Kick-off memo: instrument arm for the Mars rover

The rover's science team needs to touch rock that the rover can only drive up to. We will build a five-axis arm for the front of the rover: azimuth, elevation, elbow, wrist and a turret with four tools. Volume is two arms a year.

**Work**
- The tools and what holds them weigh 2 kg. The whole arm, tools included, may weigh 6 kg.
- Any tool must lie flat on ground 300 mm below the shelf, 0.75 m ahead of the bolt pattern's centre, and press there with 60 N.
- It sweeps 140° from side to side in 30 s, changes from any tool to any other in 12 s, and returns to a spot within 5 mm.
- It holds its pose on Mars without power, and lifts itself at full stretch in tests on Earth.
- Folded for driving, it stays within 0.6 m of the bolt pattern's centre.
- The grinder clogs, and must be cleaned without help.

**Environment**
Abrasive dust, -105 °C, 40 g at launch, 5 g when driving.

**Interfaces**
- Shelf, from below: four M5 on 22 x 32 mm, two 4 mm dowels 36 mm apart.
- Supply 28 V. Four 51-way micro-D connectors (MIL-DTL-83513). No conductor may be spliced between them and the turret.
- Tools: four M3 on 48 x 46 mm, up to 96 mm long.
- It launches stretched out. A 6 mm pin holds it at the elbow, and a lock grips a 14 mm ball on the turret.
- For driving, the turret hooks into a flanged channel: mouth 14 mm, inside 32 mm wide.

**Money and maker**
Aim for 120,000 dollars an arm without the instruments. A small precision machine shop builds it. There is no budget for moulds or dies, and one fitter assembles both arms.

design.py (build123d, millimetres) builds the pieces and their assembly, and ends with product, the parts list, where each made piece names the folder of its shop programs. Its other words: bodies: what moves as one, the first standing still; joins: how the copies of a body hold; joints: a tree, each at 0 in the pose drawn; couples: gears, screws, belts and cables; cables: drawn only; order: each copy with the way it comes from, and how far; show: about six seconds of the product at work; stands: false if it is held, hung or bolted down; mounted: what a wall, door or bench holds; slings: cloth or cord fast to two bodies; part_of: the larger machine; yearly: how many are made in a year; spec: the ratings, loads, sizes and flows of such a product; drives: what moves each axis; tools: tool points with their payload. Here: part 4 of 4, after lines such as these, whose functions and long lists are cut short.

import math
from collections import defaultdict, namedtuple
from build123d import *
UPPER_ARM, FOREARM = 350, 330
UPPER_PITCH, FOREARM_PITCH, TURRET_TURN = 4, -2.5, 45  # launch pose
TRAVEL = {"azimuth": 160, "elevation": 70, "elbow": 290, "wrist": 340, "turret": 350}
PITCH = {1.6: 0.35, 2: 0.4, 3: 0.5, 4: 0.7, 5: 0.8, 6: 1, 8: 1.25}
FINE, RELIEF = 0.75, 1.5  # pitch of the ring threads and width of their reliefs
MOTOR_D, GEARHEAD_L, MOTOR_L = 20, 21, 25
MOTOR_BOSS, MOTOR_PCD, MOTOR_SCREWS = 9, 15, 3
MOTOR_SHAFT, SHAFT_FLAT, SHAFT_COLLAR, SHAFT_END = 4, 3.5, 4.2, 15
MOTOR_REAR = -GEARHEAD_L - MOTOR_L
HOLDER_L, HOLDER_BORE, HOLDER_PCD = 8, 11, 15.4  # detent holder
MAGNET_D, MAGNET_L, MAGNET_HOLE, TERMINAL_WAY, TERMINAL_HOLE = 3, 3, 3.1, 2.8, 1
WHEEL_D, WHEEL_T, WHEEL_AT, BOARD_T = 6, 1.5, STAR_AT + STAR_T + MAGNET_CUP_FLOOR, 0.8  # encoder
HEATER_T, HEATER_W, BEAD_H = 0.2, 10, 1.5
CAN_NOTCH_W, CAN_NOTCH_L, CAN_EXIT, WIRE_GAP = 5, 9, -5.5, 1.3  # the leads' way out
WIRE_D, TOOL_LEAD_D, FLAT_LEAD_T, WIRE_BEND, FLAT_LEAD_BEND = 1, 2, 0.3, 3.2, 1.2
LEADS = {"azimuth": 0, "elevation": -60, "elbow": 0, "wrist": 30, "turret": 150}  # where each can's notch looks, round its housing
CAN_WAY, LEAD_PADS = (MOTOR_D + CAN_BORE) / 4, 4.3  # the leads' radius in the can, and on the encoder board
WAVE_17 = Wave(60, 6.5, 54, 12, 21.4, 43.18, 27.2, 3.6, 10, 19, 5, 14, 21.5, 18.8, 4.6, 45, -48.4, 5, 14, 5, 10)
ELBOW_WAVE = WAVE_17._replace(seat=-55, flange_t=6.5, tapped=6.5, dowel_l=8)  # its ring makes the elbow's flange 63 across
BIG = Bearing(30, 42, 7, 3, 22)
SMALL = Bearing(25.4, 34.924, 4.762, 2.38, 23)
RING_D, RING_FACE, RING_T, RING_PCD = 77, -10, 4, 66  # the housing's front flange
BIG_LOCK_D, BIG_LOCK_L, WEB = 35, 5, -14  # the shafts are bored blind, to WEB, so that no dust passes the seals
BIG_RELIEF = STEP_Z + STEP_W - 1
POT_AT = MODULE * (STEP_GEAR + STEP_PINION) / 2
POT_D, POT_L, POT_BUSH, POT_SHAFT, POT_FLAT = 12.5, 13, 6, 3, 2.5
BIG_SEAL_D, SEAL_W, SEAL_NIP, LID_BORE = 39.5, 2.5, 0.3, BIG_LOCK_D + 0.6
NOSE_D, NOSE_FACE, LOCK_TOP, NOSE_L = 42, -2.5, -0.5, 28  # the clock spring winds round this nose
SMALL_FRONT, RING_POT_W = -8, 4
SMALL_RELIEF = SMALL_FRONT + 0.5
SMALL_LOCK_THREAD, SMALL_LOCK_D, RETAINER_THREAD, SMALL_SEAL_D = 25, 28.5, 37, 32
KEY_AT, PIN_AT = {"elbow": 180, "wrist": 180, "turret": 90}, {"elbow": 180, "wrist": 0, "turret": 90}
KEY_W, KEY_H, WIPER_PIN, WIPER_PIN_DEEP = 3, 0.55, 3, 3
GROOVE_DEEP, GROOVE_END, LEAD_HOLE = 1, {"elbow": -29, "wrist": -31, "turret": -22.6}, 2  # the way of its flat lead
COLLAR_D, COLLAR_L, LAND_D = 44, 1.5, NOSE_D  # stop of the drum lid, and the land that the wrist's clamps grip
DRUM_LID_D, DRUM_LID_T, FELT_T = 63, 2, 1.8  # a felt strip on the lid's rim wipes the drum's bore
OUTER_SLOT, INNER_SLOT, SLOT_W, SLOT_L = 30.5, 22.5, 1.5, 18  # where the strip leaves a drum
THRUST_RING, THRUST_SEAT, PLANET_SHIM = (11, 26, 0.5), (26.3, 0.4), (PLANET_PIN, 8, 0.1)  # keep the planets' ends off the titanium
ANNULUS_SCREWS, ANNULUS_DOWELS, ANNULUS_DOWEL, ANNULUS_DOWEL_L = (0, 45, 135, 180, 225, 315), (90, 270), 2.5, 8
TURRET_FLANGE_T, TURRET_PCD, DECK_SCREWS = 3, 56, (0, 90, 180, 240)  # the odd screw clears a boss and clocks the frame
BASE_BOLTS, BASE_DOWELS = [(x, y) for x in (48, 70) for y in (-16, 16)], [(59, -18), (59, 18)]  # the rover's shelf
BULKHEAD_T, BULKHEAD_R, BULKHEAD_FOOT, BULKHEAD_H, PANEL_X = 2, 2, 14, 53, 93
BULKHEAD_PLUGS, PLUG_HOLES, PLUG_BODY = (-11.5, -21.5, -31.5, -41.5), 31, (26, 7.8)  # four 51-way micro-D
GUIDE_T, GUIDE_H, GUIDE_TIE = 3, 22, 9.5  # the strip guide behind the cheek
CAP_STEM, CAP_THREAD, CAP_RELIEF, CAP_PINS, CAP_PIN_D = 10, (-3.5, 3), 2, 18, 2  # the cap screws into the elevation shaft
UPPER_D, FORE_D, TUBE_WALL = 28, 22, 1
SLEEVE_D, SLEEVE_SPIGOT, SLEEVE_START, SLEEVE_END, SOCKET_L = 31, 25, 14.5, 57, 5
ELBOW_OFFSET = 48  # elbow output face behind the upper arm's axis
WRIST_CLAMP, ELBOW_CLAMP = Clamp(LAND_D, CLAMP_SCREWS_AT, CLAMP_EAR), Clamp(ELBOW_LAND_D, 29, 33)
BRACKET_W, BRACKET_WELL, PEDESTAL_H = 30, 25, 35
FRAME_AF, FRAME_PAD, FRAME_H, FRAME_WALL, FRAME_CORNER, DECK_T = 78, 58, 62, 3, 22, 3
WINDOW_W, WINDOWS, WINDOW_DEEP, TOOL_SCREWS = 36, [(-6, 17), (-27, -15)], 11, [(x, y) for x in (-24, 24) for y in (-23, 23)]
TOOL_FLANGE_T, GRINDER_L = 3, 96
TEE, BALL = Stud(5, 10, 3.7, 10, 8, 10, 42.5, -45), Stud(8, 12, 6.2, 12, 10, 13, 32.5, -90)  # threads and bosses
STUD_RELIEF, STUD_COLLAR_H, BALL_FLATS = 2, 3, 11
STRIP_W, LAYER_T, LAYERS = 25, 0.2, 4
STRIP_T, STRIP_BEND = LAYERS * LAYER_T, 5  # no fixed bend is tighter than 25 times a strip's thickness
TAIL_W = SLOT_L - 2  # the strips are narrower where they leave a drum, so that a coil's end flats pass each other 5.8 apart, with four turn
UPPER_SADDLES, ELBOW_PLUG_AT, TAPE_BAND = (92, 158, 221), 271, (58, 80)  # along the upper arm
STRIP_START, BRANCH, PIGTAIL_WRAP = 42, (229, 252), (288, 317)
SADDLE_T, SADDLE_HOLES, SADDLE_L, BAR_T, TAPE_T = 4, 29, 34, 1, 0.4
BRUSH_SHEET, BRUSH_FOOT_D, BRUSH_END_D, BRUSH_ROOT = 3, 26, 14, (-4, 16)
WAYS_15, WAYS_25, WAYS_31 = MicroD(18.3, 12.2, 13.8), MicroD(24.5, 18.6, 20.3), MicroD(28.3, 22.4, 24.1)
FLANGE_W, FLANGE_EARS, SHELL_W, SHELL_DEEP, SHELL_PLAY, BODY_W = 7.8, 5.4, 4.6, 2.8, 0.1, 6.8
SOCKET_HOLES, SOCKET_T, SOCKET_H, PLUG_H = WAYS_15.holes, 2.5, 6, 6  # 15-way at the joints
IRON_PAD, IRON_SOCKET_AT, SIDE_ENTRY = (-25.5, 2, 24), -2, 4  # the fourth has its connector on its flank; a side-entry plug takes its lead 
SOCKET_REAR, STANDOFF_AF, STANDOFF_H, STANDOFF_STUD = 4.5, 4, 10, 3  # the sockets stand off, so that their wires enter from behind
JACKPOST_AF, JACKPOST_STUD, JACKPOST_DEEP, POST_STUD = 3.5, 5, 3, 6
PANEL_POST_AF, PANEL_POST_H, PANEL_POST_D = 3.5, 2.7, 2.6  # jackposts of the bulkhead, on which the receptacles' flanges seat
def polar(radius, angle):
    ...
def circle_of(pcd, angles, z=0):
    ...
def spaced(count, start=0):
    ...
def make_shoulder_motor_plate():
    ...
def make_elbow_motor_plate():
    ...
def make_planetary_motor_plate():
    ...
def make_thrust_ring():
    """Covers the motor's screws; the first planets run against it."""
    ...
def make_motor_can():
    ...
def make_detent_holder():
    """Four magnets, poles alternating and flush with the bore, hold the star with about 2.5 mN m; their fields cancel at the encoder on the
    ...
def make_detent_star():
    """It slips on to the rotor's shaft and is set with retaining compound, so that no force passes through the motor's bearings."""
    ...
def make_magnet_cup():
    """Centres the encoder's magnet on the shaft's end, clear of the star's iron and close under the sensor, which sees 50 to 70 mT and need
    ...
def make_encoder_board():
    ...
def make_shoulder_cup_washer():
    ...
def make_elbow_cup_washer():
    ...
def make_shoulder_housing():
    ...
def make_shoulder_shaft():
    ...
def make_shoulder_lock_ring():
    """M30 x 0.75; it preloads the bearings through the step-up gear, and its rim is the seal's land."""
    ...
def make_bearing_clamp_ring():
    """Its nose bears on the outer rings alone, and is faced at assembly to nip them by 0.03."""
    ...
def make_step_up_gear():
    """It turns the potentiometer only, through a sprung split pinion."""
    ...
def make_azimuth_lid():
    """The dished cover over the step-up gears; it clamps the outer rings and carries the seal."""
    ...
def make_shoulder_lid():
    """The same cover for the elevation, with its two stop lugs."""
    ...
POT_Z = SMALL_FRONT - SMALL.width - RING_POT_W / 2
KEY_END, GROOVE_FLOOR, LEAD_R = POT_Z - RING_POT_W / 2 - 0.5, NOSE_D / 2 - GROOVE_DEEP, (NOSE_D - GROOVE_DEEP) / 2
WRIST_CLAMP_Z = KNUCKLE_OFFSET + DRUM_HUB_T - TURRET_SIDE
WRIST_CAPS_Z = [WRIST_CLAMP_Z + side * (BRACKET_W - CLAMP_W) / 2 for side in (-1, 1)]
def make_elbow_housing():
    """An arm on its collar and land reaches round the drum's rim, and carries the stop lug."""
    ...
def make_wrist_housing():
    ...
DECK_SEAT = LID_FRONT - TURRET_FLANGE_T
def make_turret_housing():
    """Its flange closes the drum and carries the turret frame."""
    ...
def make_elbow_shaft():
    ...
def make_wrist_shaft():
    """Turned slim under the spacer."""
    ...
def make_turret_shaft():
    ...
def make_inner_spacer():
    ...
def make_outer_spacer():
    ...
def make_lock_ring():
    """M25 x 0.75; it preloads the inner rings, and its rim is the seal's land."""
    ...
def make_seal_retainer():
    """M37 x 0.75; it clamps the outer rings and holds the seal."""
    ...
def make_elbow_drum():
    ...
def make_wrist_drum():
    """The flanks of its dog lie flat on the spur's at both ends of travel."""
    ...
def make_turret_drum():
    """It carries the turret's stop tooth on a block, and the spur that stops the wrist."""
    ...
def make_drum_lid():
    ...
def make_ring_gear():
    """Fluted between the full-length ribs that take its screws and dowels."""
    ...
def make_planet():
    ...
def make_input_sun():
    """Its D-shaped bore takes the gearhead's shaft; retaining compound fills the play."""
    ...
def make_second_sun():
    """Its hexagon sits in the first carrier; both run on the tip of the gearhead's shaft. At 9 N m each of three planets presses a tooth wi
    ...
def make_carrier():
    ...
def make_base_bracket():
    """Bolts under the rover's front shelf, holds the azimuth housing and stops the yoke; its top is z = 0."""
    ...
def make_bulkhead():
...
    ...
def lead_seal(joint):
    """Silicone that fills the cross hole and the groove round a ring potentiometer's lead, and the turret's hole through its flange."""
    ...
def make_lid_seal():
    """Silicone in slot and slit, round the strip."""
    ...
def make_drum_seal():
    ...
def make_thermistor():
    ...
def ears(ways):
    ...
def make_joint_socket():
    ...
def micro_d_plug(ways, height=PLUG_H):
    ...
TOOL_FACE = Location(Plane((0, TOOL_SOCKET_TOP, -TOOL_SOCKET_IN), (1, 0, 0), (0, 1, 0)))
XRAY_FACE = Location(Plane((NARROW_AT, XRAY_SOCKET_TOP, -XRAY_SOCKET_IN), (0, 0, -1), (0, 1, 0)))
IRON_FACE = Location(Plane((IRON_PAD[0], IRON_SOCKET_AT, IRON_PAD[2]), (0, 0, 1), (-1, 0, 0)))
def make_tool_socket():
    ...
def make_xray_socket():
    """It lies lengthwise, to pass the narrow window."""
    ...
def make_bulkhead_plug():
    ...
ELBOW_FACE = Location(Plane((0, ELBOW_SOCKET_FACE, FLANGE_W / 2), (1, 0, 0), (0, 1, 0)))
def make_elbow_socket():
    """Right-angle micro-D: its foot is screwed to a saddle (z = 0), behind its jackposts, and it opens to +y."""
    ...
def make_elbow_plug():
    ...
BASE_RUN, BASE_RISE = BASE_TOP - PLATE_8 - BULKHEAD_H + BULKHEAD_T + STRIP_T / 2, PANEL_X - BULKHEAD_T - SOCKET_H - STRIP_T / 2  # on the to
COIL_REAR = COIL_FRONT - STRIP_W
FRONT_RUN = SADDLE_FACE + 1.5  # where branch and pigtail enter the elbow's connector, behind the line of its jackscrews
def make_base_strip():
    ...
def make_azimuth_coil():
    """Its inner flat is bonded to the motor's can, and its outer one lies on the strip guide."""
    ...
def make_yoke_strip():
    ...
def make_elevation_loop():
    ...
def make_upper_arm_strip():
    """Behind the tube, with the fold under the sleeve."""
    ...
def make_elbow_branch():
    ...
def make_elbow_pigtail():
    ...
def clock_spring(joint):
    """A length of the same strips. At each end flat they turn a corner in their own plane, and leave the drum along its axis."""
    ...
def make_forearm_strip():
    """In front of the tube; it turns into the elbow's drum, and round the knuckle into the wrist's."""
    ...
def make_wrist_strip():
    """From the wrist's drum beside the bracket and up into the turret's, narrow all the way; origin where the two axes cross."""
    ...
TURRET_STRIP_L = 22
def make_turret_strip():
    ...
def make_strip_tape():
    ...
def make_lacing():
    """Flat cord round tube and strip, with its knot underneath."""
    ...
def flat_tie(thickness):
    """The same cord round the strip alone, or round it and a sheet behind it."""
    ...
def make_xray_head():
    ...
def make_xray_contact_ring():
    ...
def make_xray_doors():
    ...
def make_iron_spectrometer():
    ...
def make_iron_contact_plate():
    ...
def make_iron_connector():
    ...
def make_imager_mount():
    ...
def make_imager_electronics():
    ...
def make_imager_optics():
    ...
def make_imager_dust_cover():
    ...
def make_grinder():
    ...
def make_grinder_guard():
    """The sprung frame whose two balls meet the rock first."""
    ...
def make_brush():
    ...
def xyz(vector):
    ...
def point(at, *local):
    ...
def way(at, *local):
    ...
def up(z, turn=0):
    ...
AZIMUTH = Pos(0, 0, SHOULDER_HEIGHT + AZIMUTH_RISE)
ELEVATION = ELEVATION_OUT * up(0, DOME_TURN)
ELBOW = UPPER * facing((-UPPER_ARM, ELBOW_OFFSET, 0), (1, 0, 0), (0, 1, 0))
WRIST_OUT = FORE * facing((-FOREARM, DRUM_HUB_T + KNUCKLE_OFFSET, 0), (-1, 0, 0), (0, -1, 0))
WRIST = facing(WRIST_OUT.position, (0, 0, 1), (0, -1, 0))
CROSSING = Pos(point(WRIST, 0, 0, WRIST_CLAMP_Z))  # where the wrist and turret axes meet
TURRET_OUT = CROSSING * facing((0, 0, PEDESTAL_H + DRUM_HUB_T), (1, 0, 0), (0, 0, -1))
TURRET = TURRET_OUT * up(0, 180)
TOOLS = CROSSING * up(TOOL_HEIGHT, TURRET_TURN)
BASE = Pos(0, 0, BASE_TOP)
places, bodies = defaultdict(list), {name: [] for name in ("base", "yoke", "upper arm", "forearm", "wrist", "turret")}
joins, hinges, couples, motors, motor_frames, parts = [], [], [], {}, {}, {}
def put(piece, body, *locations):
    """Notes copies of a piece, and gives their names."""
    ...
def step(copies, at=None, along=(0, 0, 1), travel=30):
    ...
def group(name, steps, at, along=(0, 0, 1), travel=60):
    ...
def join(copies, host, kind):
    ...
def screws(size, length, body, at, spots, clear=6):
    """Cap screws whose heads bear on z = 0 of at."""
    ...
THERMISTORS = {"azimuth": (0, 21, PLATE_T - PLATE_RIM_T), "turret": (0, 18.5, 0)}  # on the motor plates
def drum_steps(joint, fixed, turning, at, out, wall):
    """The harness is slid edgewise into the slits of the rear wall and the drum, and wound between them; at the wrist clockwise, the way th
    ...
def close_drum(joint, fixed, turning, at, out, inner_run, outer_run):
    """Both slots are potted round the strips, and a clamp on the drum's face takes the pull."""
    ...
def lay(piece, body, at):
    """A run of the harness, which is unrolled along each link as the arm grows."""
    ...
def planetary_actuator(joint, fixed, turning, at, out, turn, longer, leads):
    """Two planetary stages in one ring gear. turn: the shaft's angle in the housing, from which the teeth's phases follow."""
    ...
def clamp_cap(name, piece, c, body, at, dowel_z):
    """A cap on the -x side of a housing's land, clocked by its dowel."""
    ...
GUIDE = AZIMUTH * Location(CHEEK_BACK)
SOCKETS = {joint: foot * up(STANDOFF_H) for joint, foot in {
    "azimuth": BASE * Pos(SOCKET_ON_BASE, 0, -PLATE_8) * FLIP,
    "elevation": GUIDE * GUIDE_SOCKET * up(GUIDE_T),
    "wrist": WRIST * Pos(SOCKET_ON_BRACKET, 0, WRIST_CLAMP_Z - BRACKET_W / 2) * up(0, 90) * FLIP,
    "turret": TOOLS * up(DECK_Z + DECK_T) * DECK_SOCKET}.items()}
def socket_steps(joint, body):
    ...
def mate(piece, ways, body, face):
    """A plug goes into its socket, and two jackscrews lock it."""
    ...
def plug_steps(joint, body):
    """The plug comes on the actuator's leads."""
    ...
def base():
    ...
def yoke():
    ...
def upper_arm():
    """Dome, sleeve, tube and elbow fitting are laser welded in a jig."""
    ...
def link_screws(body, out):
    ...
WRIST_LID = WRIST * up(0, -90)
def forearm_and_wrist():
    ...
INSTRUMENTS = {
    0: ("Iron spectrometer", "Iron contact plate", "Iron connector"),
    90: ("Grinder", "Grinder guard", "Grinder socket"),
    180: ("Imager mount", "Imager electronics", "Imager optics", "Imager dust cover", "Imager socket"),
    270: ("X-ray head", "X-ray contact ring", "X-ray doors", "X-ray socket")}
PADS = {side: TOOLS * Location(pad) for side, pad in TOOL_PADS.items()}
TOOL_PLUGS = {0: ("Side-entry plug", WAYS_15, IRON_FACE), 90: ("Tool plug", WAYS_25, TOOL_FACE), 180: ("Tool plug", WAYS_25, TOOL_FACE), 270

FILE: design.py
def turret_and_tools():
    bracket = put("Wrist bracket", "wrist", WRIST * up(WRIST_CLAMP_Z))
    unit = planetary_actuator("turret", "turret", "wrist", TURRET, TURRET_OUT, -180, 0, LEADS["turret"])
    unit += [*drum_steps("turret", "turret", "wrist", TURRET, TURRET_OUT, parts["turret"]), step(bracket, TURRET, travel=15), link_screws("wrist", TURRET_OUT), *socket_steps("wrist", "wrist")]
    steps = group("turret actuator", unit, TOOLS, travel=40)
    for k, z in enumerate(WRIST_CAPS_Z):
        cap, cap_steps = clamp_cap(f"wrist cap {k + 1}", "Clamp cap", WRIST_CLAMP, "wrist", WRIST, z)
        steps += cap_steps
        join(cap, parts["wrist"], "clamp")
    join(bracket, parts["wrist"], "clamp")
    steps += [*plug_steps("wrist", "wrist"), lay("Wrist strip", "wrist", CROSSING), lay("Turret strip", "turret", TURRET * Pos(INNER_SLOT, 0, COIL_REAR)),
              *close_drum("wrist", "wrist", "forearm", WRIST_LID, WRIST_OUT, parts["Wrist strip"], parts["Forearm strip"]),
              *close_drum("turret", "turret", "wrist", TURRET, TURRET_OUT, parts["Turret strip"], parts["Wrist strip"])]
    studs = [put(name, "turret", TOOLS * Pos(*polar(s.radius, s.angle), FRAME_H / 2))[0] for name, s in (("Parking tee", TEE), ("Lock ball", BALL))]
    steps += [step(put("Turret frame", "turret", TOOLS), TOOLS, travel=120), screws(3, 6, "turret", TOOLS * up(DECK_Z + DECK_T), circle_of(TURRET_PCD, DECK_SCREWS), 40),
              *socket_steps("turret", "turret"), *plug_steps("turret", "turret"), step(studs, TOOLS, travel=BALL.length + 5)]
    for side, names in INSTRUMENTS.items():
        pad, (plug, ways, face) = PADS[side], TOOL_PLUGS[side]
        steps += [step([put(name, "turret", pad)[0] for name in names], pad, travel=35), screws(3, 8, "turret", pad * up(TOOL_FLANGE_T), TOOL_SCREWS, 100), *mate(plug, ways, "turret", pad * face)]
    return steps


order = [*base(), *yoke(), *upper_arm(), *forearm_and_wrist(), *turret_and_tools(),
         *[{"put": [bolt], "path": [[0, 0, -26], [0, 2 * y, 0]]} for bolt, (_, y) in zip(parts["bolts"], BASE_BOLTS)]]


# ================================================================ Leads between the flex strip, the joints' connectors and what they serve
X, Y, Z = Vector(1, 0, 0), Vector(0, 1, 0), Vector(0, 0, 1)
cables = []


def course(at, *stations):
    """Points and directions in a frame."""
    return [(point(at, *place), way(at, *Vector(heading).normalized())) for place, heading in stations]


def round_the(at, radius, z, angles):
    turn = 90 if angles[-1] > angles[0] else -90
    return course(at, *[((*polar(radius, a), z), polar(1, a + turn)) for a in angles])


def add_lead(body, *runs, d=WIRE_D):
    cables.append({"d": d, "finish": "white plastic", "through": [[body, *station] for part in runs for station in part]})


def into_plug(joint, way_no):
    top = SOCKET_H + PLUG_H
    return course(SOCKETS[joint], ((way_no * WIRE_GAP, 0, top), -Z))


def into_socket(joint, end, side):
    """Under the socket, past a stand-off, and up into its back."""
    x, y = polar(1, 25)
    heading, z = (-end * x, -side * y, 0), -SOCKET_REAR - WIRE_BEND
    return course(SOCKETS[joint], *[((end * x * far, side * y * far, z), heading) for far in (12, WIRE_BEND)], ((0, 0, -SOCKET_REAR), Z))


def out_of_can(x):
    return [((x, CAN_WAY, CAN_EXIT - WIRE_BEND), Z), ((x, CAN_WAY + WIRE_BEND, CAN_EXIT), Y)]


def motor_leads(joint, body, route, end):
    """Motor and encoder, heater and thermistor run side by side; route is (y, z) and heading in the motor's frame."""
    at, board, bend = motor_frames[joint], MOTOR_REAR - HOLDER_L - BOARD_T, (CAN_WAY - LEAD_PADS) / 2
    starts = {0: [((0, LEAD_PADS, board), -Z), ((0, LEAD_PADS + bend, board - bend), Y), ((0, CAN_WAY, board), Z), *out_of_can(0)],
              1: [((WIRE_GAP, CAN_WAY - 0.2, HEATER_W / 2 - GEARHEAD_L), Z), *out_of_can(WIRE_GAP)]}
    if joint in THERMISTORS:
        _, y, z = THERMISTORS[joint]
        starts[-1] = [((-WIRE_GAP, y, z - BEAD_H), -Z), ((-WIRE_GAP, y + z - BEAD_H - CAN_EXIT, CAN_EXIT), Y)]
    for k, start in starts.items():
        add_lead(body, course(at, *start, *[((k * WIRE_GAP, *place), heading) for place, heading in route]), end(k))


def shoulder_pot(at):
    back = RING_FACE - RING_T - POT_L
    return course(at, ((-POT_AT, 0, back), -Z))


def ring_pot(joint, at, rear):
    """From the track's lug through the cross hole, and back along the groove."""
    return course(at * up(0, KEY_AT[joint]), ((SMALL.od / 2 + KEY_H, 0, POT_Z), X), ((LEAD_R - FLAT_LEAD_BEND, 0, POT_Z), X), ((LEAD_R, 0, POT_Z - FLAT_LEAD_BEND), -Z), ((LEAD_R, 0, rear), -Z))


motor_leads("azimuth", "base", [((44, CAN_EXIT), Y)], lambda k: into_plug("azimuth", 2 * k))
add_lead("base", shoulder_pot(AZIMUTH), round_the(AZIMUTH, 28, -36, (160, 120, 80, 50)), course(AZIMUTH, ((40, 9, -44), (1, -0.3, -1)), ((49, 2.5, -52), (1, -0.5, 0))), into_plug("azimuth", 4))
add_lead("base", course(BASE, ((BASE_RISE - STRIP_T / 2, 8, -19), -X), ((77, 7.5, -14), (-1, 0, 1.5))), into_socket("azimuth", -1, 1))

motor_leads("elevation", "yoke", [((30, CAN_EXIT), Y)], lambda k: into_plug("elevation", -k))
add_lead("yoke", shoulder_pot(ELEVATION), round_the(ELEVATION, 28, -36, (205, 230)), course(ELEVATION, ((-8, -42, -44), (0.2, -1, -1)), ((-5, -53, -54), (0.3, -1, 0))), into_plug("elevation", 4))
add_lead("yoke", course(GUIDE, ((GUIDE_FACE + STRIP_T / 2, GUIDE_LOW - STRIP_W, 5.3), -Y), ((GUIDE_FACE - 6, GUIDE_LOW - STRIP_W - 9, 5.3), -X)), into_socket("elevation", -1, -1))

PIGTAIL_EDGE = UPPER_ARM - PIGTAIL_WRAP[1]
PIGTAIL_PADS = PIGTAIL_EDGE + 5  # so far in that the leads pass over the spline's screws
motor_leads("elbow", "upper arm", [], lambda k: course(ELBOW, ((PIGTAIL_PADS, -k * WIRE_GAP, -ELBOW_OFFSET - FRONT_RUN - WIRE_D / 2), X)))
add_lead("upper arm", ring_pot("elbow", ELBOW, -NOSE_L), course(ELBOW, ((-LEAD_R - 2, 0, GROOVE_END["elbow"] - 1), -X)), round_the(ELBOW, 27, -32, (200, 240, 280, 310)),
         course(ELBOW, ((PIGTAIL_EDGE, -10, (UPPER_D + LAYER_T) / 2 - ELBOW_OFFSET), X)), d=FLAT_LEAD_T)

motor_leads("wrist", "wrist", [((20, CAN_EXIT), Y), ((27, 2), Z)], lambda k: into_plug("wrist", k))
add_lead("wrist", ring_pot("wrist", WRIST, -NOSE_L - COLLAR_L), course(WRIST, ((-LEAD_R - 2, 0, GROOVE_END["wrist"] - 0.5), -X), ((-25, 0, -34), -Z), ((-25, 0, -76), -Z)),
         round_the(WRIST, 25, -96, (220, 270, 320)), into_plug("wrist", -4), d=FLAT_LEAD_T)
add_lead("wrist", course(CROSSING, ((OUTER_SLOT, TAIL_W / 2, 20), Y), ((OUTER_SLOT - 5, BRACKET_W / 2 + 2.3, 20), -X)), into_socket("wrist", 1, 1))

motor_leads("turret", "turret", [((17, CAN_EXIT), Y), ((22, CAN_EXIT - 3), (0, 1, -1)), ((27, CAN_EXIT - 5), (-0.6, 1, 0))], lambda k: into_plug("turret", k + 2))
add_lead("turret", ring_pot("turret", TURRET, DECK_SEAT - DECK_T - 4), round_the(TURRET, 26, -44, (110, 130)), course(TURRET, ((-30, 12, -56), (-0.3, -1, -0.5))), into_plug("turret", 4.5), d=FLAT_LEAD_T)
STRIP_END = COIL_REAR - TURRET_STRIP_L
add_lead("turret", course(TURRET, ((INNER_SLOT, TAIL_W / 2, STRIP_END + 10), Y)), round_the(TURRET, 30, STRIP_END + 10, (60, 100, 130)), into_socket("turret", -1, -1))


def tool_lead(across, rise, *runs):
    """From the end of the turret's strip, up past the motor plate, to the plug of one tool."""
    add_lead("turret", course(TURRET, *[((INNER_SLOT, across, STRIP_END - z), -Z) for z in (0, rise)]), *runs, d=TOOL_LEAD_D)


def into_side(side):
    return course(PADS[side] * TOOL_PLUGS[side][-1], ((0, BODY_W / 2, SIDE_ENTRY), -Y))


for side, across in ((90, 6), (180, -6)):
    tool_lead(across, 13, course(PADS[side] * TOOL_FACE, ((0, 0, PLUG_H), -Z)))
tool_lead(-2, 8, course(TOOLS, ((-19, 4, 25), (-0.3, -1, 0)), ((-25, -15, 25), -Y)), into_side(270))
OVER_RIM = FRAME_H / 2 + TOOL_LEAD_D
tool_lead(2, 8, round_the(TOOLS, 18, 28, (90, 45)), course(PADS[0], ((-14, OVER_RIM, -9), (-0.8, 0, 1)), ((-21, OVER_RIM, 0), (-0.7, 0, 1)), ((-27, 21, 9), -Y)), into_side(0))


def copies(piece, shape):
    return [at * shape for at in places[piece]]


if __name__ == "__main__":
    assembly = Compound(children=[
        *copies("Base bracket", make_base_bracket()),  # Base bracket
        *copies("Yoke", make_yoke()),  # Yoke
        *copies("Shelf bolt", cap_screw(5, 16)),  # Shelf bolt
        *copies("Bulkhead plug", make_bulkhead_plug()),  # Bulkhead plug
        *copies("Bulkhead", make_bulkhead()),  # Bulkhead
        *copies("Cable post", make_cable_post()),  # Cable post
        *copies("Joint socket", make_joint_socket()),  # Joint socket
        *copies("Jackpost", hex_post(JACKPOST_AF, SOCKET_H - SOCKET_T, JACKPOST_STUD, JACKPOST_DEEP)),  # Jackpost
        *copies("Panel jackpost", hex_post(PANEL_POST_AF, PANEL_POST_H, BULKHEAD_T + SOCKET_T, JACKPOST_DEEP, PANEL_POST_D)),  # Panel jackpost
        *copies("Stand-off", hex_post(STANDOFF_AF, STANDOFF_H, STANDOFF_STUD, STANDOFF_STUD + 1)),  # Stand-off
        *copies("Strip guide", make_strip_guide()),  # Strip guide
        *copies("Joint plug", micro_d_plug(WAYS_15)),  # Joint plug
        *copies("Side-entry plug", micro_d_plug(WAYS_15)),  # Side-entry plug
        *copies("Tool plug", micro_d_plug(WAYS_25)),  # Tool plug
        *copies("Shoulder housing", make_shoulder_housing()),  # Shoulder housing
        *copies("Shoulder shaft", make_shoulder_shaft()),  # Shoulder shaft
        *copies("Azimuth lid", make_azimuth_lid()),  # Azimuth lid
        *copies("Shoulder lid", make_shoulder_lid()),  # Shoulder lid
        *copies("Step-up gear", make_step_up_gear()),  # Step-up gear
        *copies("Potentiometer shaft", make_pot_shaft()),  # Potentiometer shaft
        *copies("Step-up pinion", make_step_up_pinion()),  # Step-up pinion
        *copies("Shoulder bearing outer ring", bearing_ring(BIG, True)),  # Shoulder bearing outer ring
        *copies("Shoulder bearing inner ring", bearing_ring(BIG, False)),  # Shoulder bearing inner ring
        *copies("Shoulder bearing balls", bearing_balls(BIG)),  # Shoulder bearing balls
        *copies("Bearing clamp ring", make_bearing_clamp_ring()),  # Bearing clamp ring
        *copies("Shoulder lock ring", make_shoulder_lock_ring()),  # Shoulder lock ring
        *copies("Potentiometer", make_pot_case()),  # Potentiometer
        *copies("Shoulder seal", lip_seal(BIG_LOCK_D, BIG_SEAL_D)),  # Shoulder seal
        *copies("Shoulder flexspline", make_flexspline(WAVE_17)),  # Shoulder flexspline
        *copies("Shoulder motor plate", make_shoulder_motor_plate()),  # Shoulder motor plate
        *copies("Gearhead", make_gearhead()),  # Gearhead
        *copies("Motor", make_motor()),  # Motor
        *copies("Gearhead shaft", make_gearhead_shaft()),  # Gearhead shaft
        *copies("Rotor", make_rotor()),  # Rotor
        *copies("Detent holder", make_detent_holder()),  # Detent holder
        *copies("Thermistor", make_thermistor()),  # Thermistor
        *copies("Heater", plain_ring(MOTOR_D, MOTOR_D + 2 * HEATER_T, HEATER_W)),  # Heater
        *copies("Detent star", make_detent_star()),  # Detent star
        *copies("Magnet cup", make_magnet_cup()),  # Magnet cup
        *copies("Encoder wheel", make_encoder_wheel()),  # Encoder wheel
        *copies("Detent magnet", round_pin(MAGNET_D, MAGNET_L)),  # Detent magnet
        *copies("Encoder board", make_encoder_board()),  # Encoder board
        *copies("Can grommet", make_can_grommet()),  # Can grommet
        *copies("Shoulder wave generator", make_wave_generator(WAVE_17)),  # Shoulder wave generator
        *copies("Shoulder cup washer", make_shoulder_cup_washer()),  # Shoulder cup washer
        *copies("Shoulder circular spline", make_circular_spline(WAVE_17)),  # Shoulder circular spline
        *copies("Set screw", make_set_screw()),  # Set screw
        *copies("Motor can", make_motor_can()),  # Motor can
        *copies("Shoulder dome", make_shoulder_dome()),  # Shoulder dome
        *copies("Shoulder sleeve", make_shoulder_sleeve()),  # Shoulder sleeve
        *copies("Upper arm tube", make_upper_arm_tube()),  # Upper arm tube
        *copies("Elbow fitting", make_elbow_fitting()),  # Elbow fitting
        *copies("Tube wrap", plain_ring(UPPER_D, SLEEVE_D, TAPE_BAND[1] - TAPE_BAND[0])),  # Tube wrap
        *copies("Sleeve saddle", make_sleeve_saddle()),  # Sleeve saddle
        *copies("Saddle strap", plain_ring(UPPER_D, UPPER_D + 2 * TAPE_T, SADDLE_T)),  # Saddle strap
        *copies("Cable saddle", make_cable_saddle()),  # Cable saddle
        *copies("Elbow socket", make_elbow_socket()),  # Elbow socket
        *copies("Elbow plug", make_elbow_plug()),  # Elbow plug
        *copies("Elbow housing", make_elbow_housing()),  # Elbow housing
        *copies("Drum lid", make_drum_lid()),  # Drum lid
        *copies("Elbow shaft", make_elbow_shaft()),  # Elbow shaft
        *copies("Seal retainer", make_seal_retainer()),  # Seal retainer
        *copies("Small bearing outer ring", bearing_ring(SMALL, True)),  # Small bearing outer ring
        *copies("Small bearing inner ring", bearing_ring(SMALL, False)),  # Small bearing inner ring
        *copies("Small bearing balls", bearing_balls(SMALL)),  # Small bearing balls
        *copies("Ring potentiometer track", make_pot_track()),  # Ring potentiometer track
        *copies("Ring potentiometer wiper", make_pot_wiper()),  # Ring potentiometer wiper
        *copies("Lock ring", make_lock_ring()),  # Lock ring
        *copies("Small seal", lip_seal(SMALL_LOCK_D, SMALL_SEAL_D)),  # Small seal
        *copies("Lead seal", lead_seal("elbow")),  # Lead seal

        *copies("Turret lead seal", lead_seal("turret")),  # Turret lead seal
        *copies("Lid seal", make_lid_seal()),  # Lid seal
        *copies("Drum seal", make_drum_seal()),  # Drum seal
        *copies("Drum felt", plain_ring(DRUM_LID_D, DRUM_LID_D + 2 * FELT_T, DRUM_LID_T)),  # Drum felt
        *copies("Elbow flexspline", make_flexspline(ELBOW_WAVE)),  # Elbow flexspline
        *copies("Elbow motor plate", make_elbow_motor_plate()),  # Elbow motor plate
        *copies("Elbow wave generator", make_wave_generator(ELBOW_WAVE)),  # Elbow wave generator
        *copies("Elbow cup washer", make_elbow_cup_washer()),  # Elbow cup washer
        *copies("Elbow circular spline", make_circular_spline(ELBOW_WAVE)),  # Elbow circular spline
        *copies("Elbow clamp cap", make_elbow_clamp_cap()),  # Elbow clamp cap
        *copies("Clamp cap", make_clamp_cap()),  # Clamp cap
        *copies("Dome cap", make_dome_cap()),  # Dome cap
        *copies("Elbow clock spring", clock_spring("elbow")),  # Elbow clock spring
        *copies("Wrist clock spring", clock_spring("wrist")),  # Wrist clock spring
        *copies("Turret clock spring", clock_spring("turret")),  # Turret clock spring
        *copies("Elbow drum", make_elbow_drum()),  # Elbow drum
        *copies("Forearm knuckle", make_forearm_knuckle()),  # Forearm knuckle
        *copies("Forearm tube", make_forearm_tube()),  # Forearm tube
        *copies("Strip pad", make_strip_pad()),  # Strip pad
        *copies("Brush seat", make_brush_seat()),  # Brush seat
        *copies("Brush bracket", make_brush_bracket()),  # Brush bracket
        *copies("Brush", make_brush()),  # Brush
        *copies("Wrist housing", make_wrist_housing()),  # Wrist housing
        *copies("Wrist shaft", make_wrist_shaft()),  # Wrist shaft
        *copies("Ring gear", make_ring_gear()),  # Ring gear
        *copies("Carrier", make_carrier()),  # Carrier
        *copies("Second sun", make_second_sun()),  # Second sun
        *copies("Planetary motor plate", make_planetary_motor_plate()),  # Planetary motor plate
        *copies("Input sun", make_input_sun()),  # Input sun
        *copies("Planet", make_planet()),  # Planet
        *copies("Planet shim", plain_ring(PLANET_SHIM[0] + 0.05, *PLANET_SHIM[1:])),  # Planet shim
        *copies("Thrust ring", make_thrust_ring()),  # Thrust ring
        *copies("Inner spacer", make_inner_spacer()),  # Inner spacer
        *copies("Outer spacer", make_outer_spacer()),  # Outer spacer
        *copies("Wrist drum", make_wrist_drum()),  # Wrist drum
        *copies("Wrist bracket", make_wrist_bracket()),  # Wrist bracket
        *copies("Turret housing", make_turret_housing()),  # Turret housing
        *copies("Turret shaft", make_turret_shaft()),  # Turret shaft
        *copies("Turret drum", make_turret_drum()),  # Turret drum
        *copies("Turret frame", make_turret_frame()),  # Turret frame
        *copies("Parking tee", make_parking_tee()),  # Parking tee
        *copies("Lock ball", make_lock_ball()),  # Lock ball
        *copies("Iron spectrometer", make_iron_spectrometer()),  # Iron spectrometer
        *copies("Iron contact plate", make_iron_contact_plate()),  # Iron contact plate
        *copies("Iron connector", make_iron_connector()),  # Iron connector
        *copies("Grinder", make_grinder()),  # Grinder
        *copies("Grinder guard", make_grinder_guard()),  # Grinder guard
        *copies("Grinder socket", make_tool_socket()),  # Grinder socket
        *copies("Imager socket", make_tool_socket()),  # Imager socket
        *copies("X-ray socket", make_xray_socket()),  # X-ray socket
        *copies("Imager mount", make_imager_mount()),  # Imager mount
        *copies("Imager electronics", make_imager_electronics()),  # Imager electronics
        *copies("Imager optics", make_imager_optics()),  # Imager optics
        *copies("Imager dust cover", make_imager_dust_cover()),  # Imager dust cover
        *copies("X-ray head", make_xray_head()),  # X-ray head
        *copies("X-ray contact ring", make_xray_contact_ring()),  # X-ray contact ring
        *copies("X-ray doors", make_xray_doors()),  # X-ray doors
        *copies("Base strip", make_base_strip()),  # Base strip
        *copies("Azimuth coil", make_azimuth_coil()),  # Azimuth coil
        *copies("Yoke strip", make_yoke_strip()),  # Yoke strip
        *copies("Elevation loop", make_elevation_loop()),  # Elevation loop
        *copies("Upper arm strip", make_upper_arm_strip()),  # Upper arm strip
        *copies("Elbow branch", make_elbow_branch()),  # Elbow branch
        *copies("Forearm strip", make_forearm_strip()),  # Forearm strip
        *copies("Wrist strip", make_wrist_strip()),  # Wrist strip
        *copies("Turret strip", make_turret_strip()),  # Turret strip
        *copies("Strip tape", make_strip_tape()),  # Strip tape
        *copies("Elbow pigtail", make_elbow_pigtail()),  # Elbow pigtail
        *copies("Cable bar", make_cable_bar()),  # Cable bar
        *copies("Edge saddle", make_edge_saddle()),  # Edge saddle
        *copies("Edge bar", make_edge_bar()),  # Edge bar
        *copies("Lacing", make_lacing()),  # Lacing
        *copies("Loop tie", flat_tie(STRIP_T)),  # Loop tie
        *copies("Tongue tie", flat_tie(STRIP_T + BULKHEAD_T)),  # Tongue tie
        *copies("Guide tie", flat_tie(STRIP_T + GUIDE_T)),  # Guide tie
        *copies("Dowel 2.5x8", round_pin(ANNULUS_DOWEL, ANNULUS_DOWEL_L)),  # Dowel 2.5x8
        *copies("Dowel 3x10", round_pin(3, 10)),  # Dowel 3x10
        *copies("Dowel 3x12", round_pin(3, 12)),  # Dowel 3x12
        *copies("Dowel 3x4", round_pin(3, 4)),  # Dowel 3x4
        *copies("Dowel 3x8", round_pin(3, 8)),  # Dowel 3x8
        *copies("Dowel 4x12", round_pin(4, 12)),  # Dowel 4x12
        *copies("Dowel 4x10", round_pin(4, 10)),  # Dowel 4x10
        *copies("Screw M1.6x10", cap_screw(1.6, 10)),  # Screw M1.6x10
        *copies("Screw M1.6x12", cap_screw(1.6, 12)),  # Screw M1.6x12
        *copies("Screw M1.6x5", cap_screw(1.6, 5)),  # Screw M1.6x5
        *copies("Screw M2x25", cap_screw(2, 25)),  # Screw M2x25
        *copies("Screw M2x5", cap_screw(2, 5)),  # Screw M2x5
        *copies("Screw M3x14", cap_screw(3, 14)),  # Screw M3x14
        *copies("Screw M3x6", cap_screw(3, 6)),  # Screw M3x6
        *copies("Screw M3x8", cap_screw(3, 8)),  # Screw M3x8
        *copies("Screw M4x16", cap_screw(4, 16)),  # Screw M4x16
        *copies("Screw M4x20", cap_screw(4, 20)),  # Screw M4x20
        *copies("Screw M4x8", cap_screw(4, 8)),  # Screw M4x8
        *copies("Screw M5x14", cap_screw(5, 14)),  # Screw M5x14
        *copies("Screw M5x16", cap_screw(5, 16)),  # Screw M5x16
    ])


# ================================================================ The product
TITANIUM, ALUMINIUM, STAINLESS = "titanium grade 2", "aluminium 6061-T6", "stainless steel 303"
GEAR_STEEL, TOUGH_STEEL, HARD_ALUMINIUM = "case-hardening steel 16MnCr5", "alloy steel 42CrMo4", "aluminium 7075-T6"
AMBER, WHITE = "#b4600e plastic", "#d9dcd6 paint"


def made(material, finish, *names, **more):
    return {name: {"folder": name.lower().replace(" ", "_").replace("-", "_"), "material": material, "finish": finish, **more} for name in names}


def unit(name, material, *pieces, **more):
    """The parts of one bought unit: (piece, finish, grams), and its threads if it has any."""
    return {piece: {"bought": name, "material": material, "finish": finish, "grams": grams, **more, **({"threads": threads[0]} if threads else {})} for piece, finish, grams, *threads in pieces}


def thread(male, d, start, end, pitch=None):
    return {"male": male, "d": d, "pitch": pitch or PITCH[d], "from": xyz(start), "to": xyz(end)}


def ring_thread(male, d, low, high):
    return [thread(male, d, (0, 0, low), (0, 0, high), FINE)]


def stud_thread(s):
    return [thread(True, s.size, (0, 0, -s.length), (0, 0, -STUD_RELIEF))]


def post_threads(height, stud_from, stud_to, deep):
    return [thread(True, 2, (0, 0, -stud_from), (0, 0, -stud_to)), thread(False, 2, (0, 0, height), (0, 0, height - deep))]


def jackposts(ways, face):
    return [thread(False, 2, *[point(face, *ear, z) for z in (0, -JACKPOST_DEEP - 1)]) for ear in ears(ways)]


def tapped_circle(d, pcd, angles, z, depth):
    return [thread(False, d, (x, y, z), (x, y, z + depth)) for x, y, _ in circle_of(pcd, angles)]


def wave_set(size, w, name, grams):
    hub = w.width + w.hub_h / 2
    return unit(name, "alloy steel", (f"{size} circular spline", "grey steel", grams[0]), (f"{size} flexspline", "bright steel", grams[1]),
                (f"{size} wave generator", "bright steel", grams[2], [thread(False, 3, (*polar(MOTOR_SHAFT / 2, a), hub), (*polar(w.hub / 2, a), hub)) for a in (0, 90)]))


def bearing_set(size, name, grams):
    return unit(name, "stainless bearing steel", *zip((f"{size} bearing {part}" for part in ("outer ring", "inner ring", "balls")), ("ground steel", "ground steel", "bright steel"), grams))


CUP_SET = "strain wave reducer for vacuum, high-torque cup set size 17 bored 4 mm and reamed for dowels, 100 to 1, 31 N m at 2000 rpm, 51 N m average, 70 N m repeated peak", (75, 30, 45)
NOSE_THREAD = (SMALL_RELIEF + RELIEF, NOSE_FACE)
pieces = {
    **made(TITANIUM, "titanium", "Base bracket", "Yoke", "Shoulder housing", "Bearing clamp ring", "Shoulder motor plate", "Elbow clamp cap",
           "Planetary motor plate", "Inner spacer", "Outer spacer", "Shoulder dome", "Shoulder sleeve", "Upper arm tube", "Elbow fitting", "Clamp cap", "Forearm knuckle", "Forearm tube",
           "Wrist bracket"),
    **made(TITANIUM, "titanium", "Shoulder shaft", threads=ring_thread(True, BIG.bore, BIG_RELIEF + RELIEF, 0)),
    **made(TITANIUM, "titanium", "Elbow shaft", "Wrist shaft", "Turret shaft", threads=ring_thread(True, SMALL_LOCK_THREAD, NOSE_THREAD[0], 0)),
    **made(TITANIUM, "titanium", "Elbow housing", "Wrist housing", "Turret housing", threads=ring_thread(False, RETAINER_THREAD, *NOSE_THREAD)),
    **made(STAINLESS, "stainless steel", "Shoulder lock ring", threads=ring_thread(False, BIG.bore, 0, BIG_LOCK_L)),
    **made(STAINLESS, "stainless steel", "Lock ring", threads=ring_thread(False, SMALL_LOCK_THREAD, 2, LOCK_TOP - SMALL_FRONT)),
    **made(STAINLESS, "stainless steel", "Seal retainer", threads=ring_thread(True, RETAINER_THREAD, 2, NOSE_FACE - SMALL_FRONT)),
    **made(TITANIUM, "titanium", "Parking tee", threads=stud_thread(TEE)),
    **made(TITANIUM, "titanium", "Lock ball", threads=stud_thread(BALL)),
    **made(TITANIUM, "titanium", "Dome cap", threads=[thread(True, 4, *[(0, 0, z) for z in CAP_THREAD])]),
    **made(STAINLESS, "stainless steel", "Step-up gear"),
    **made("phosphor bronze", "bronze", "Thrust ring"),
    **made(GEAR_STEEL, "bright steel", "Planet", "Second sun"),
    **made(TOUGH_STEEL, "bright steel", "Ring gear", "Carrier", "Input sun", "Shoulder cup washer"),
    **made(TOUGH_STEEL, "bright steel", "Elbow cup washer", folder="shoulder_cup_washer"),
    **made("mild steel S235", "nickel", "Detent star"),
    **made(ALUMINIUM, "aluminium", "Shoulder lid", "Motor can", "Detent holder", "Cable saddle", "Sleeve saddle", "Cable bar", "Brush seat", "Strip pad"),
    **made(ALUMINIUM, WHITE, "Drum lid"),
    **made(HARD_ALUMINIUM, WHITE, "Elbow drum", "Wrist drum"),
    **made(HARD_ALUMINIUM, "dark grey paint", "Turret drum"),
    **made(ALUMINIUM, "#4a4c50 anodised aluminium", "Turret frame"),
    **made("aluminium 5052-H32", "aluminium", "Bulkhead", "Strip guide", "Brush bracket"),
    **made("FR4", "green plastic", "Encoder board"),
    **made(ALUMINIUM, "aluminium", "Azimuth lid", "Magnet cup", "Edge saddle", "Edge bar"),
    **made(TITANIUM, "titanium", "Elbow motor plate", folder="shoulder_motor_plate"),
    **unit("planetary gear motor 20 mm, brushed, 28 V 0.5 A, three-stage gearbox 81 to 1, 0.9 N m", "stainless steel",
           ("Gearhead", "steel", 20, tapped_circle(2, MOTOR_PCD, spaced(MOTOR_SCREWS), 0, -4.5)), ("Gearhead shaft", "bright steel", 18),
           ("Motor", "blackened steel", 28, tapped_circle(1.6, HOLDER_PCD, (0, 180), MOTOR_REAR, 4.5)), ("Rotor", "copper", 12)),
    **wave_set("Shoulder", WAVE_17, *CUP_SET),
    **wave_set("Elbow", ELBOW_WAVE, *CUP_SET),
    **bearing_set("Shoulder", "thin section bearing 30 x 42 x 7, angular 25 degrees, matched back to back, 2.9 kN", (12, 10.2, 2.8)),
    **bearing_set("Small", "thin section bearing 25.4 x 34.924 x 4.762, angular 30 degrees, matched back to back, 1.6 kN", (5.4, 4.6, 1.5)),
    **unit("spring-energised PTFE lip seal 35 x 39.5 x 2.5", "PTFE", ("Shoulder seal", "white plastic", 1), flexible=True),
    **unit("spring-energised PTFE lip seal 28.5 x 32 x 2.5", "PTFE", ("Small seal", "white plastic", 0.7), flexible=True),
    **unit("precision potentiometer 12.5 mm, three turns, 10k, 5 V", "stainless steel", ("Potentiometer", "steel", 7, [thread(True, POT_BUSH, (0, 0, 0), (0, 0, RING_T))]), ("Potentiometer shaft", "bright steel", 1)),
    **unit("hollow-shaft potentiometer 25.4 x 34.9 x 4 on keyed steel spacer rings, flat three-core lead, continuous rotation, 355 degrees of track, 10k, 5 V", "stainless steel", ("Ring potentiometer track", "black plastic", 5), ("Ring potentiometer wiper", "brass", 5)),
    **unit("encoder disc magnet 6 x 1.5, magnetised across", "samarium cobalt", ("Encoder wheel", "nickel", 0.35)),
    **unit("polyimide foil heater 28 V 5 W, cut off by the rover's thermostat", "polyimide", ("Heater", AMBER, 0.4), flexible=True),
    **unit("glass bead thermistor on a bonding pad, 10k", "glass", ("Thermistor", "black plastic", 0.1)),
    **unit("anti-backlash split pinion with its spring, module 0.5, 24 teeth, 3 wide, D-bore 3", "stainless steel", ("Step-up pinion", "stainless steel", 2.4)),
    **unit("shim ring 4 x 8 x 0.1, hardened, DIN 988", "spring steel", ("Planet shim", "bright steel", 0.03)),
    **unit("silicone potting resin for vacuum, round a lead", "silicone", ("Lead seal", "grey rubber", 0.06)),
    **unit("silicone potting resin for vacuum, round a lead and through a flange", "silicone", ("Turret lead seal", "grey rubber", 0.06)),
    **unit("silicone potting resin for vacuum, in a lid's slot", "silicone", ("Lid seal", "white rubber", 0.07)),
    **unit("silicone potting resin for vacuum, in a drum's slot", "silicone", ("Drum seal", "white rubber", 0.09)),
    **unit("aramid felt strip 1.8 x 2", "felt", ("Drum felt", "white plastic", 0.2)),
    **unit("silicone grommet for a notch 5 x 9 and two 1 mm leads", "silicone", ("Can grommet", "grey rubber", 0.07)),
    **unit("micro-D jackpost M2", "stainless steel", ("Jackpost", "stainless steel", 0.3, post_threads(SOCKET_H - SOCKET_T, 0, JACKPOST_STUD, JACKPOST_DEEP))),
    **unit("micro-D rear-panel jackpost M2 for a 2 mm panel", "stainless steel", ("Panel jackpost", "stainless steel", 0.4, post_threads(PANEL_POST_H, BULKHEAD_T, BULKHEAD_T + SOCKET_T, JACKPOST_DEEP))),
    **unit("hexagon stand-off M2 x 10, male and female", "stainless steel", ("Stand-off", "stainless steel", 1, post_threads(STANDOFF_H, 0, STANDOFF_STUD, STANDOFF_STUD + 1))),
    **unit("micro-D socket, 15-way", "aluminium", ("Joint socket", "nickel", 2.5)),
    **unit("micro-D plug, 15-way", "aluminium", ("Joint plug", "nickel", 2.5)),
    **unit("micro-D plug, 15-way, side entry", "aluminium", ("Side-entry plug", "#5d4a1c paint", 2.5)),
    **unit("micro-D plug, 25-way", "aluminium", ("Tool plug", "nickel", 3.5)),
    **unit("micro-D socket, 31-way, right-angle, with M2 jackposts", "aluminium", ("Elbow socket", "nickel", 5, jackposts(WAYS_31, ELBOW_FACE))),
    **unit("micro-D plug, 31-way", "aluminium", ("Elbow plug", "dark grey paint", 4)),
    **unit("micro-D panel plug, 51-way", "aluminium", ("Bulkhead plug", "nickel", 6, tapped_circle(2, PLUG_HOLES, (0, 180), 0, -SOCKET_T))),
    **unit("shielded polyimide flex cable harness, four unbroken strips of 51 conductors, 25 wide and 16 where they leave the drums", "polyimide", ("Base strip", AMBER, 6), ("Azimuth coil", AMBER, 11), ("Yoke strip", AMBER, 4),
           ("Elevation loop", AMBER, 6), ("Upper arm strip", AMBER, 17), ("Elbow branch", AMBER, 1), ("Elbow clock spring", AMBER, 39), ("Forearm strip", "#66786c plastic", 19),
           ("Wrist clock spring", AMBER, 40), ("Wrist strip", AMBER, 2), ("Turret clock spring", AMBER, 39), ("Turret strip", AMBER, 1), flexible=True),
    **unit("polyimide flex pigtail, 31 conductors", "polyimide", ("Elbow pigtail", AMBER, 1.5), flexible=True),
    **unit("polyimide tape, 5 wide", "polyimide", ("Strip tape", "#6b4314 plastic", 0.2)),
    **unit("glass cloth tape, 4 wide", "fabric", ("Saddle strap", "#9aa19b plastic", 0.2)),
    **unit("glass cloth tape, 22 wide", "fabric", ("Tube wrap", "#9aa19b plastic", 3)),
    **unit("flat lacing cord, 2.5 wide", "fabric", ("Lacing", "white plastic", 0.2)),
    **unit("flat lacing cord, 2.5 wide, 90 long", "fabric", ("Loop tie", "white plastic", 0.1)),
    **unit("flat lacing cord, 2.5 wide, 95 long", "fabric", ("Tongue tie", "white plastic", 0.1)),
    **unit("flat lacing cord, 2.5 wide, 100 long", "fabric", ("Guide tie", "white plastic", 0.1)),
    **unit("round post 10 x 45 with M4 stud and hexagon socket", "aluminium", ("Cable post", "aluminium", 10, [thread(True, 4, (0, 0, 0), (0, 0, -POST_STUD))])),
    **unit("wire cup brush 24 mm with M3 stud", "stainless steel", ("Brush", "grey steel", 8, [thread(True, 3, (0, 0, 0), (0, 0, -BRUSH_SHEET))])),
    **unit("alpha particle X-ray spectrometer head with dust doors and contact switches", "aluminium",
           ("X-ray head", "aluminium", 225), ("X-ray contact ring", "chrome", 20), ("X-ray doors", "#a9793f paint", 5), ("X-ray socket", "nickel", 3, jackposts(WAYS_15, XRAY_FACE))),
    **unit("Moessbauer spectrometer sensor head with contact switches", "aluminium",
           ("Iron spectrometer", "#9aa3b2 paint", 385), ("Iron contact plate", "aluminium", 10), ("Iron connector", "#5d4a1c plastic", 5, jackposts(WAYS_15, IRON_FACE))),
    **unit("microscopic imager with dust cover and contact probe", "aluminium",
           ("Imager mount", "aluminium", 90), ("Imager electronics", "#c3c8d2 paint", 110), ("Imager optics", "black paint", 75), ("Imager dust cover", "#a8703a plastic", 5),
           ("Imager socket", "nickel", 4, jackposts(WAYS_25, TOOL_FACE))),
    **unit("rock abrasion tool 28 V 30 W, 45 mm cut", "aluminium", ("Grinder", "aluminium", 650), ("Grinder guard", "bright steel", 35),
           ("Grinder socket", "nickel", 4, jackposts(WAYS_25, TOOL_FACE))),
    "Detent magnet": {"bought": f"MAGNET {MAGNET_D}x{MAGNET_L}"},
    "Set screw": {"bought": "ISO4026 M3x5"},
    "Shelf bolt": {"bought": "ISO4762 M5x16", "hosted": True, "finish": "stainless steel"},
    **{name: {"bought": f"ISO4762 {name.split()[1]}", "finish": "stainless steel"} for name in places if name.startswith("Screw")},
    **{f"Screw {size}": {"bought": f"ISO4762 {size} 12.9", "finish": "steel"} for size in ("M2x25", "M3x14", "M5x14", "M5x16")},  # on ring gears, splines, cups and output faces
    "Dowel 3x4": {"bought": "ISO2338 3x4"},
    **{f"Dowel {d}x{length}": {"bought": f"hardened dowel pin {d} m6 x {length}, steel, ISO 8734", "material": "hardened steel, 60 HRC", "finish": "ground steel", "grams": round(0.0062 * d * d * length, 2)}
       for d, length in ((2.5, 8), (3, 8), (3, 10), (3, 12), (4, 10), (4, 12))},
}


def axis(name, on, moves, at, sign, middle=0):
    return {"name": name, "type": "hinge", "on": on, "moves": moves, "at": point(at, 0, 0, -15), "axis": way(at, 0, 0, sign), "range": [middle - TRAVEL[name] / 2, middle + TRAVEL[name] / 2]}


# Rated and peak N m, degrees a second. The motor gives 30 mN m an ampere, and half is lost in the gears (8137 to 1 and 1528 to 1). The current limits, 0.46 A at the shoulder,
# 0.25 A at the elbow and 0.5 A at wrist and turret, give the peaks on a blocked joint; less the detent's 2.5 mN m they still start the joints against 46, 20 and 9.5 N m.
# At shoulder and elbow the rated torques lie within the cup sets' limit for average torque, and the peaks within their repeated peak.
DRIVES = {"azimuth": (45, 56, 6), "elevation": (45, 56, 6), "elbow": (20, 30, 6), "wrist": (9, 11, 30), "turret": (9, 11, 30)}
HOVER = {"elevation": -30, "elbow": -42, "wrist": -78}

product = {
    "name": "Mars rover instrument deployment arm",
    "yearly": 2,
    "part_of": "Mars rover",
    "stands": False,
    "mounted": parts["base"] + parts["bolts"],
    "pieces": pieces,
    "bodies": bodies,
    "joins": joins,  # screws, studs and threaded rings are set with locking compound
    "joints": [
        axis("azimuth", "base", "yoke", AZIMUTH, 1),
        axis("elevation", "yoke", "upper arm", ELEVATION, 1),
        axis("elbow", "upper arm", "forearm", ELBOW, 1, UPPER_PITCH - FOREARM_PITCH),
        # The wrist is free to 105 degrees each way at any turret angle, and to its stops where the forearm passes between two tools; the rover checks each move first
        axis("wrist", "forearm", "wrist", WRIST, -1, FOREARM_PITCH - 90),
        axis("turret", "wrist", "turret", TURRET, -1),
        *hinges],
    "couples": couples,
    # There is no friction brake: a magnetic detent on each rotor holds the joint without power
    "drives": [{"joint": joint, "by": motors[joint], "rated": rated, "peak": peak, "speed": speed, "brake": True} for joint, (rated, peak, speed) in DRIVES.items()],
    # The 2 kg are the four tools with their frame, which are drawn as well: the arm carries nothing more
    "tools": [{"on": "Turret frame-1", "at": point(TOOLS, 0, 0, 0), "payload_kg": 2}],
    # Coils and a loop of flex ribbon, which wind with their joints and never come taut
    "slings": [["Azimuth coil-1", "base", "yoke"], ["Elevation loop-1", "yoke", "upper arm"], ["Elbow clock spring-1", "upper arm", "forearm"], ["Wrist clock spring-1", "wrist", "forearm"],
               ["Turret clock spring-1", "turret", "wrist"]],
    # Rails, all from the rover's warm box through the four bulkhead plugs and the flex strip:
    #   28 V motors, 0.5 A each at most: an H-bridge, a current limit and a shorting relay for each of the five -> motor lead -> encoder board -> terminals
    #   28 V heaters, 0.2 A each: switched by the rover, cut off by its thermostat -> heater leads
    #   5 V sensors, 0.1 A in all: five encoders (A and B, in the motor lead), five potentiometers (read as a ratio), two thermistors
    #   28 V tools, 1.1 A for the grinder, with signals and contact switches -> one lead to each tool -> its keyed plug, locked by two jackscrews
    # The detents need no power. There is no stop button: a contact switch or a fault makes the rover open the bridges.
    "cables": cables,
    "order": order,
    "show": [
        {"move": {"azimuth": 45, **HOVER, "turret": 45}, "seconds": 1.6},
        {"move": {"elbow": -51, "wrist": -69}, "seconds": 0.7},
        {"move": HOVER, "seconds": 0.6},
        {"move": {"turret": -135}, "seconds": 1.1},
        {"move": {"elevation": -22, "elbow": -44, "wrist": -68}, "seconds": 0.8},
        {"move": HOVER, "seconds": 0.6},
        {"move": {"azimuth": 0, "elevation": 0, "elbow": 0, "wrist": 0, "turret": 0}, "seconds": 1.6}],
    "spec": {"grams": 6000, "volts": 28,  # 4 kg of arm and 2 kg of tools
             "hot": {f"Heater-{k + 1}": 20 for k in range(len(DRIVES))},
             "loads": [{"joint": joint, "newton_metres": rated} for joint, (rated, *_) in DRIVES.items()]},
}
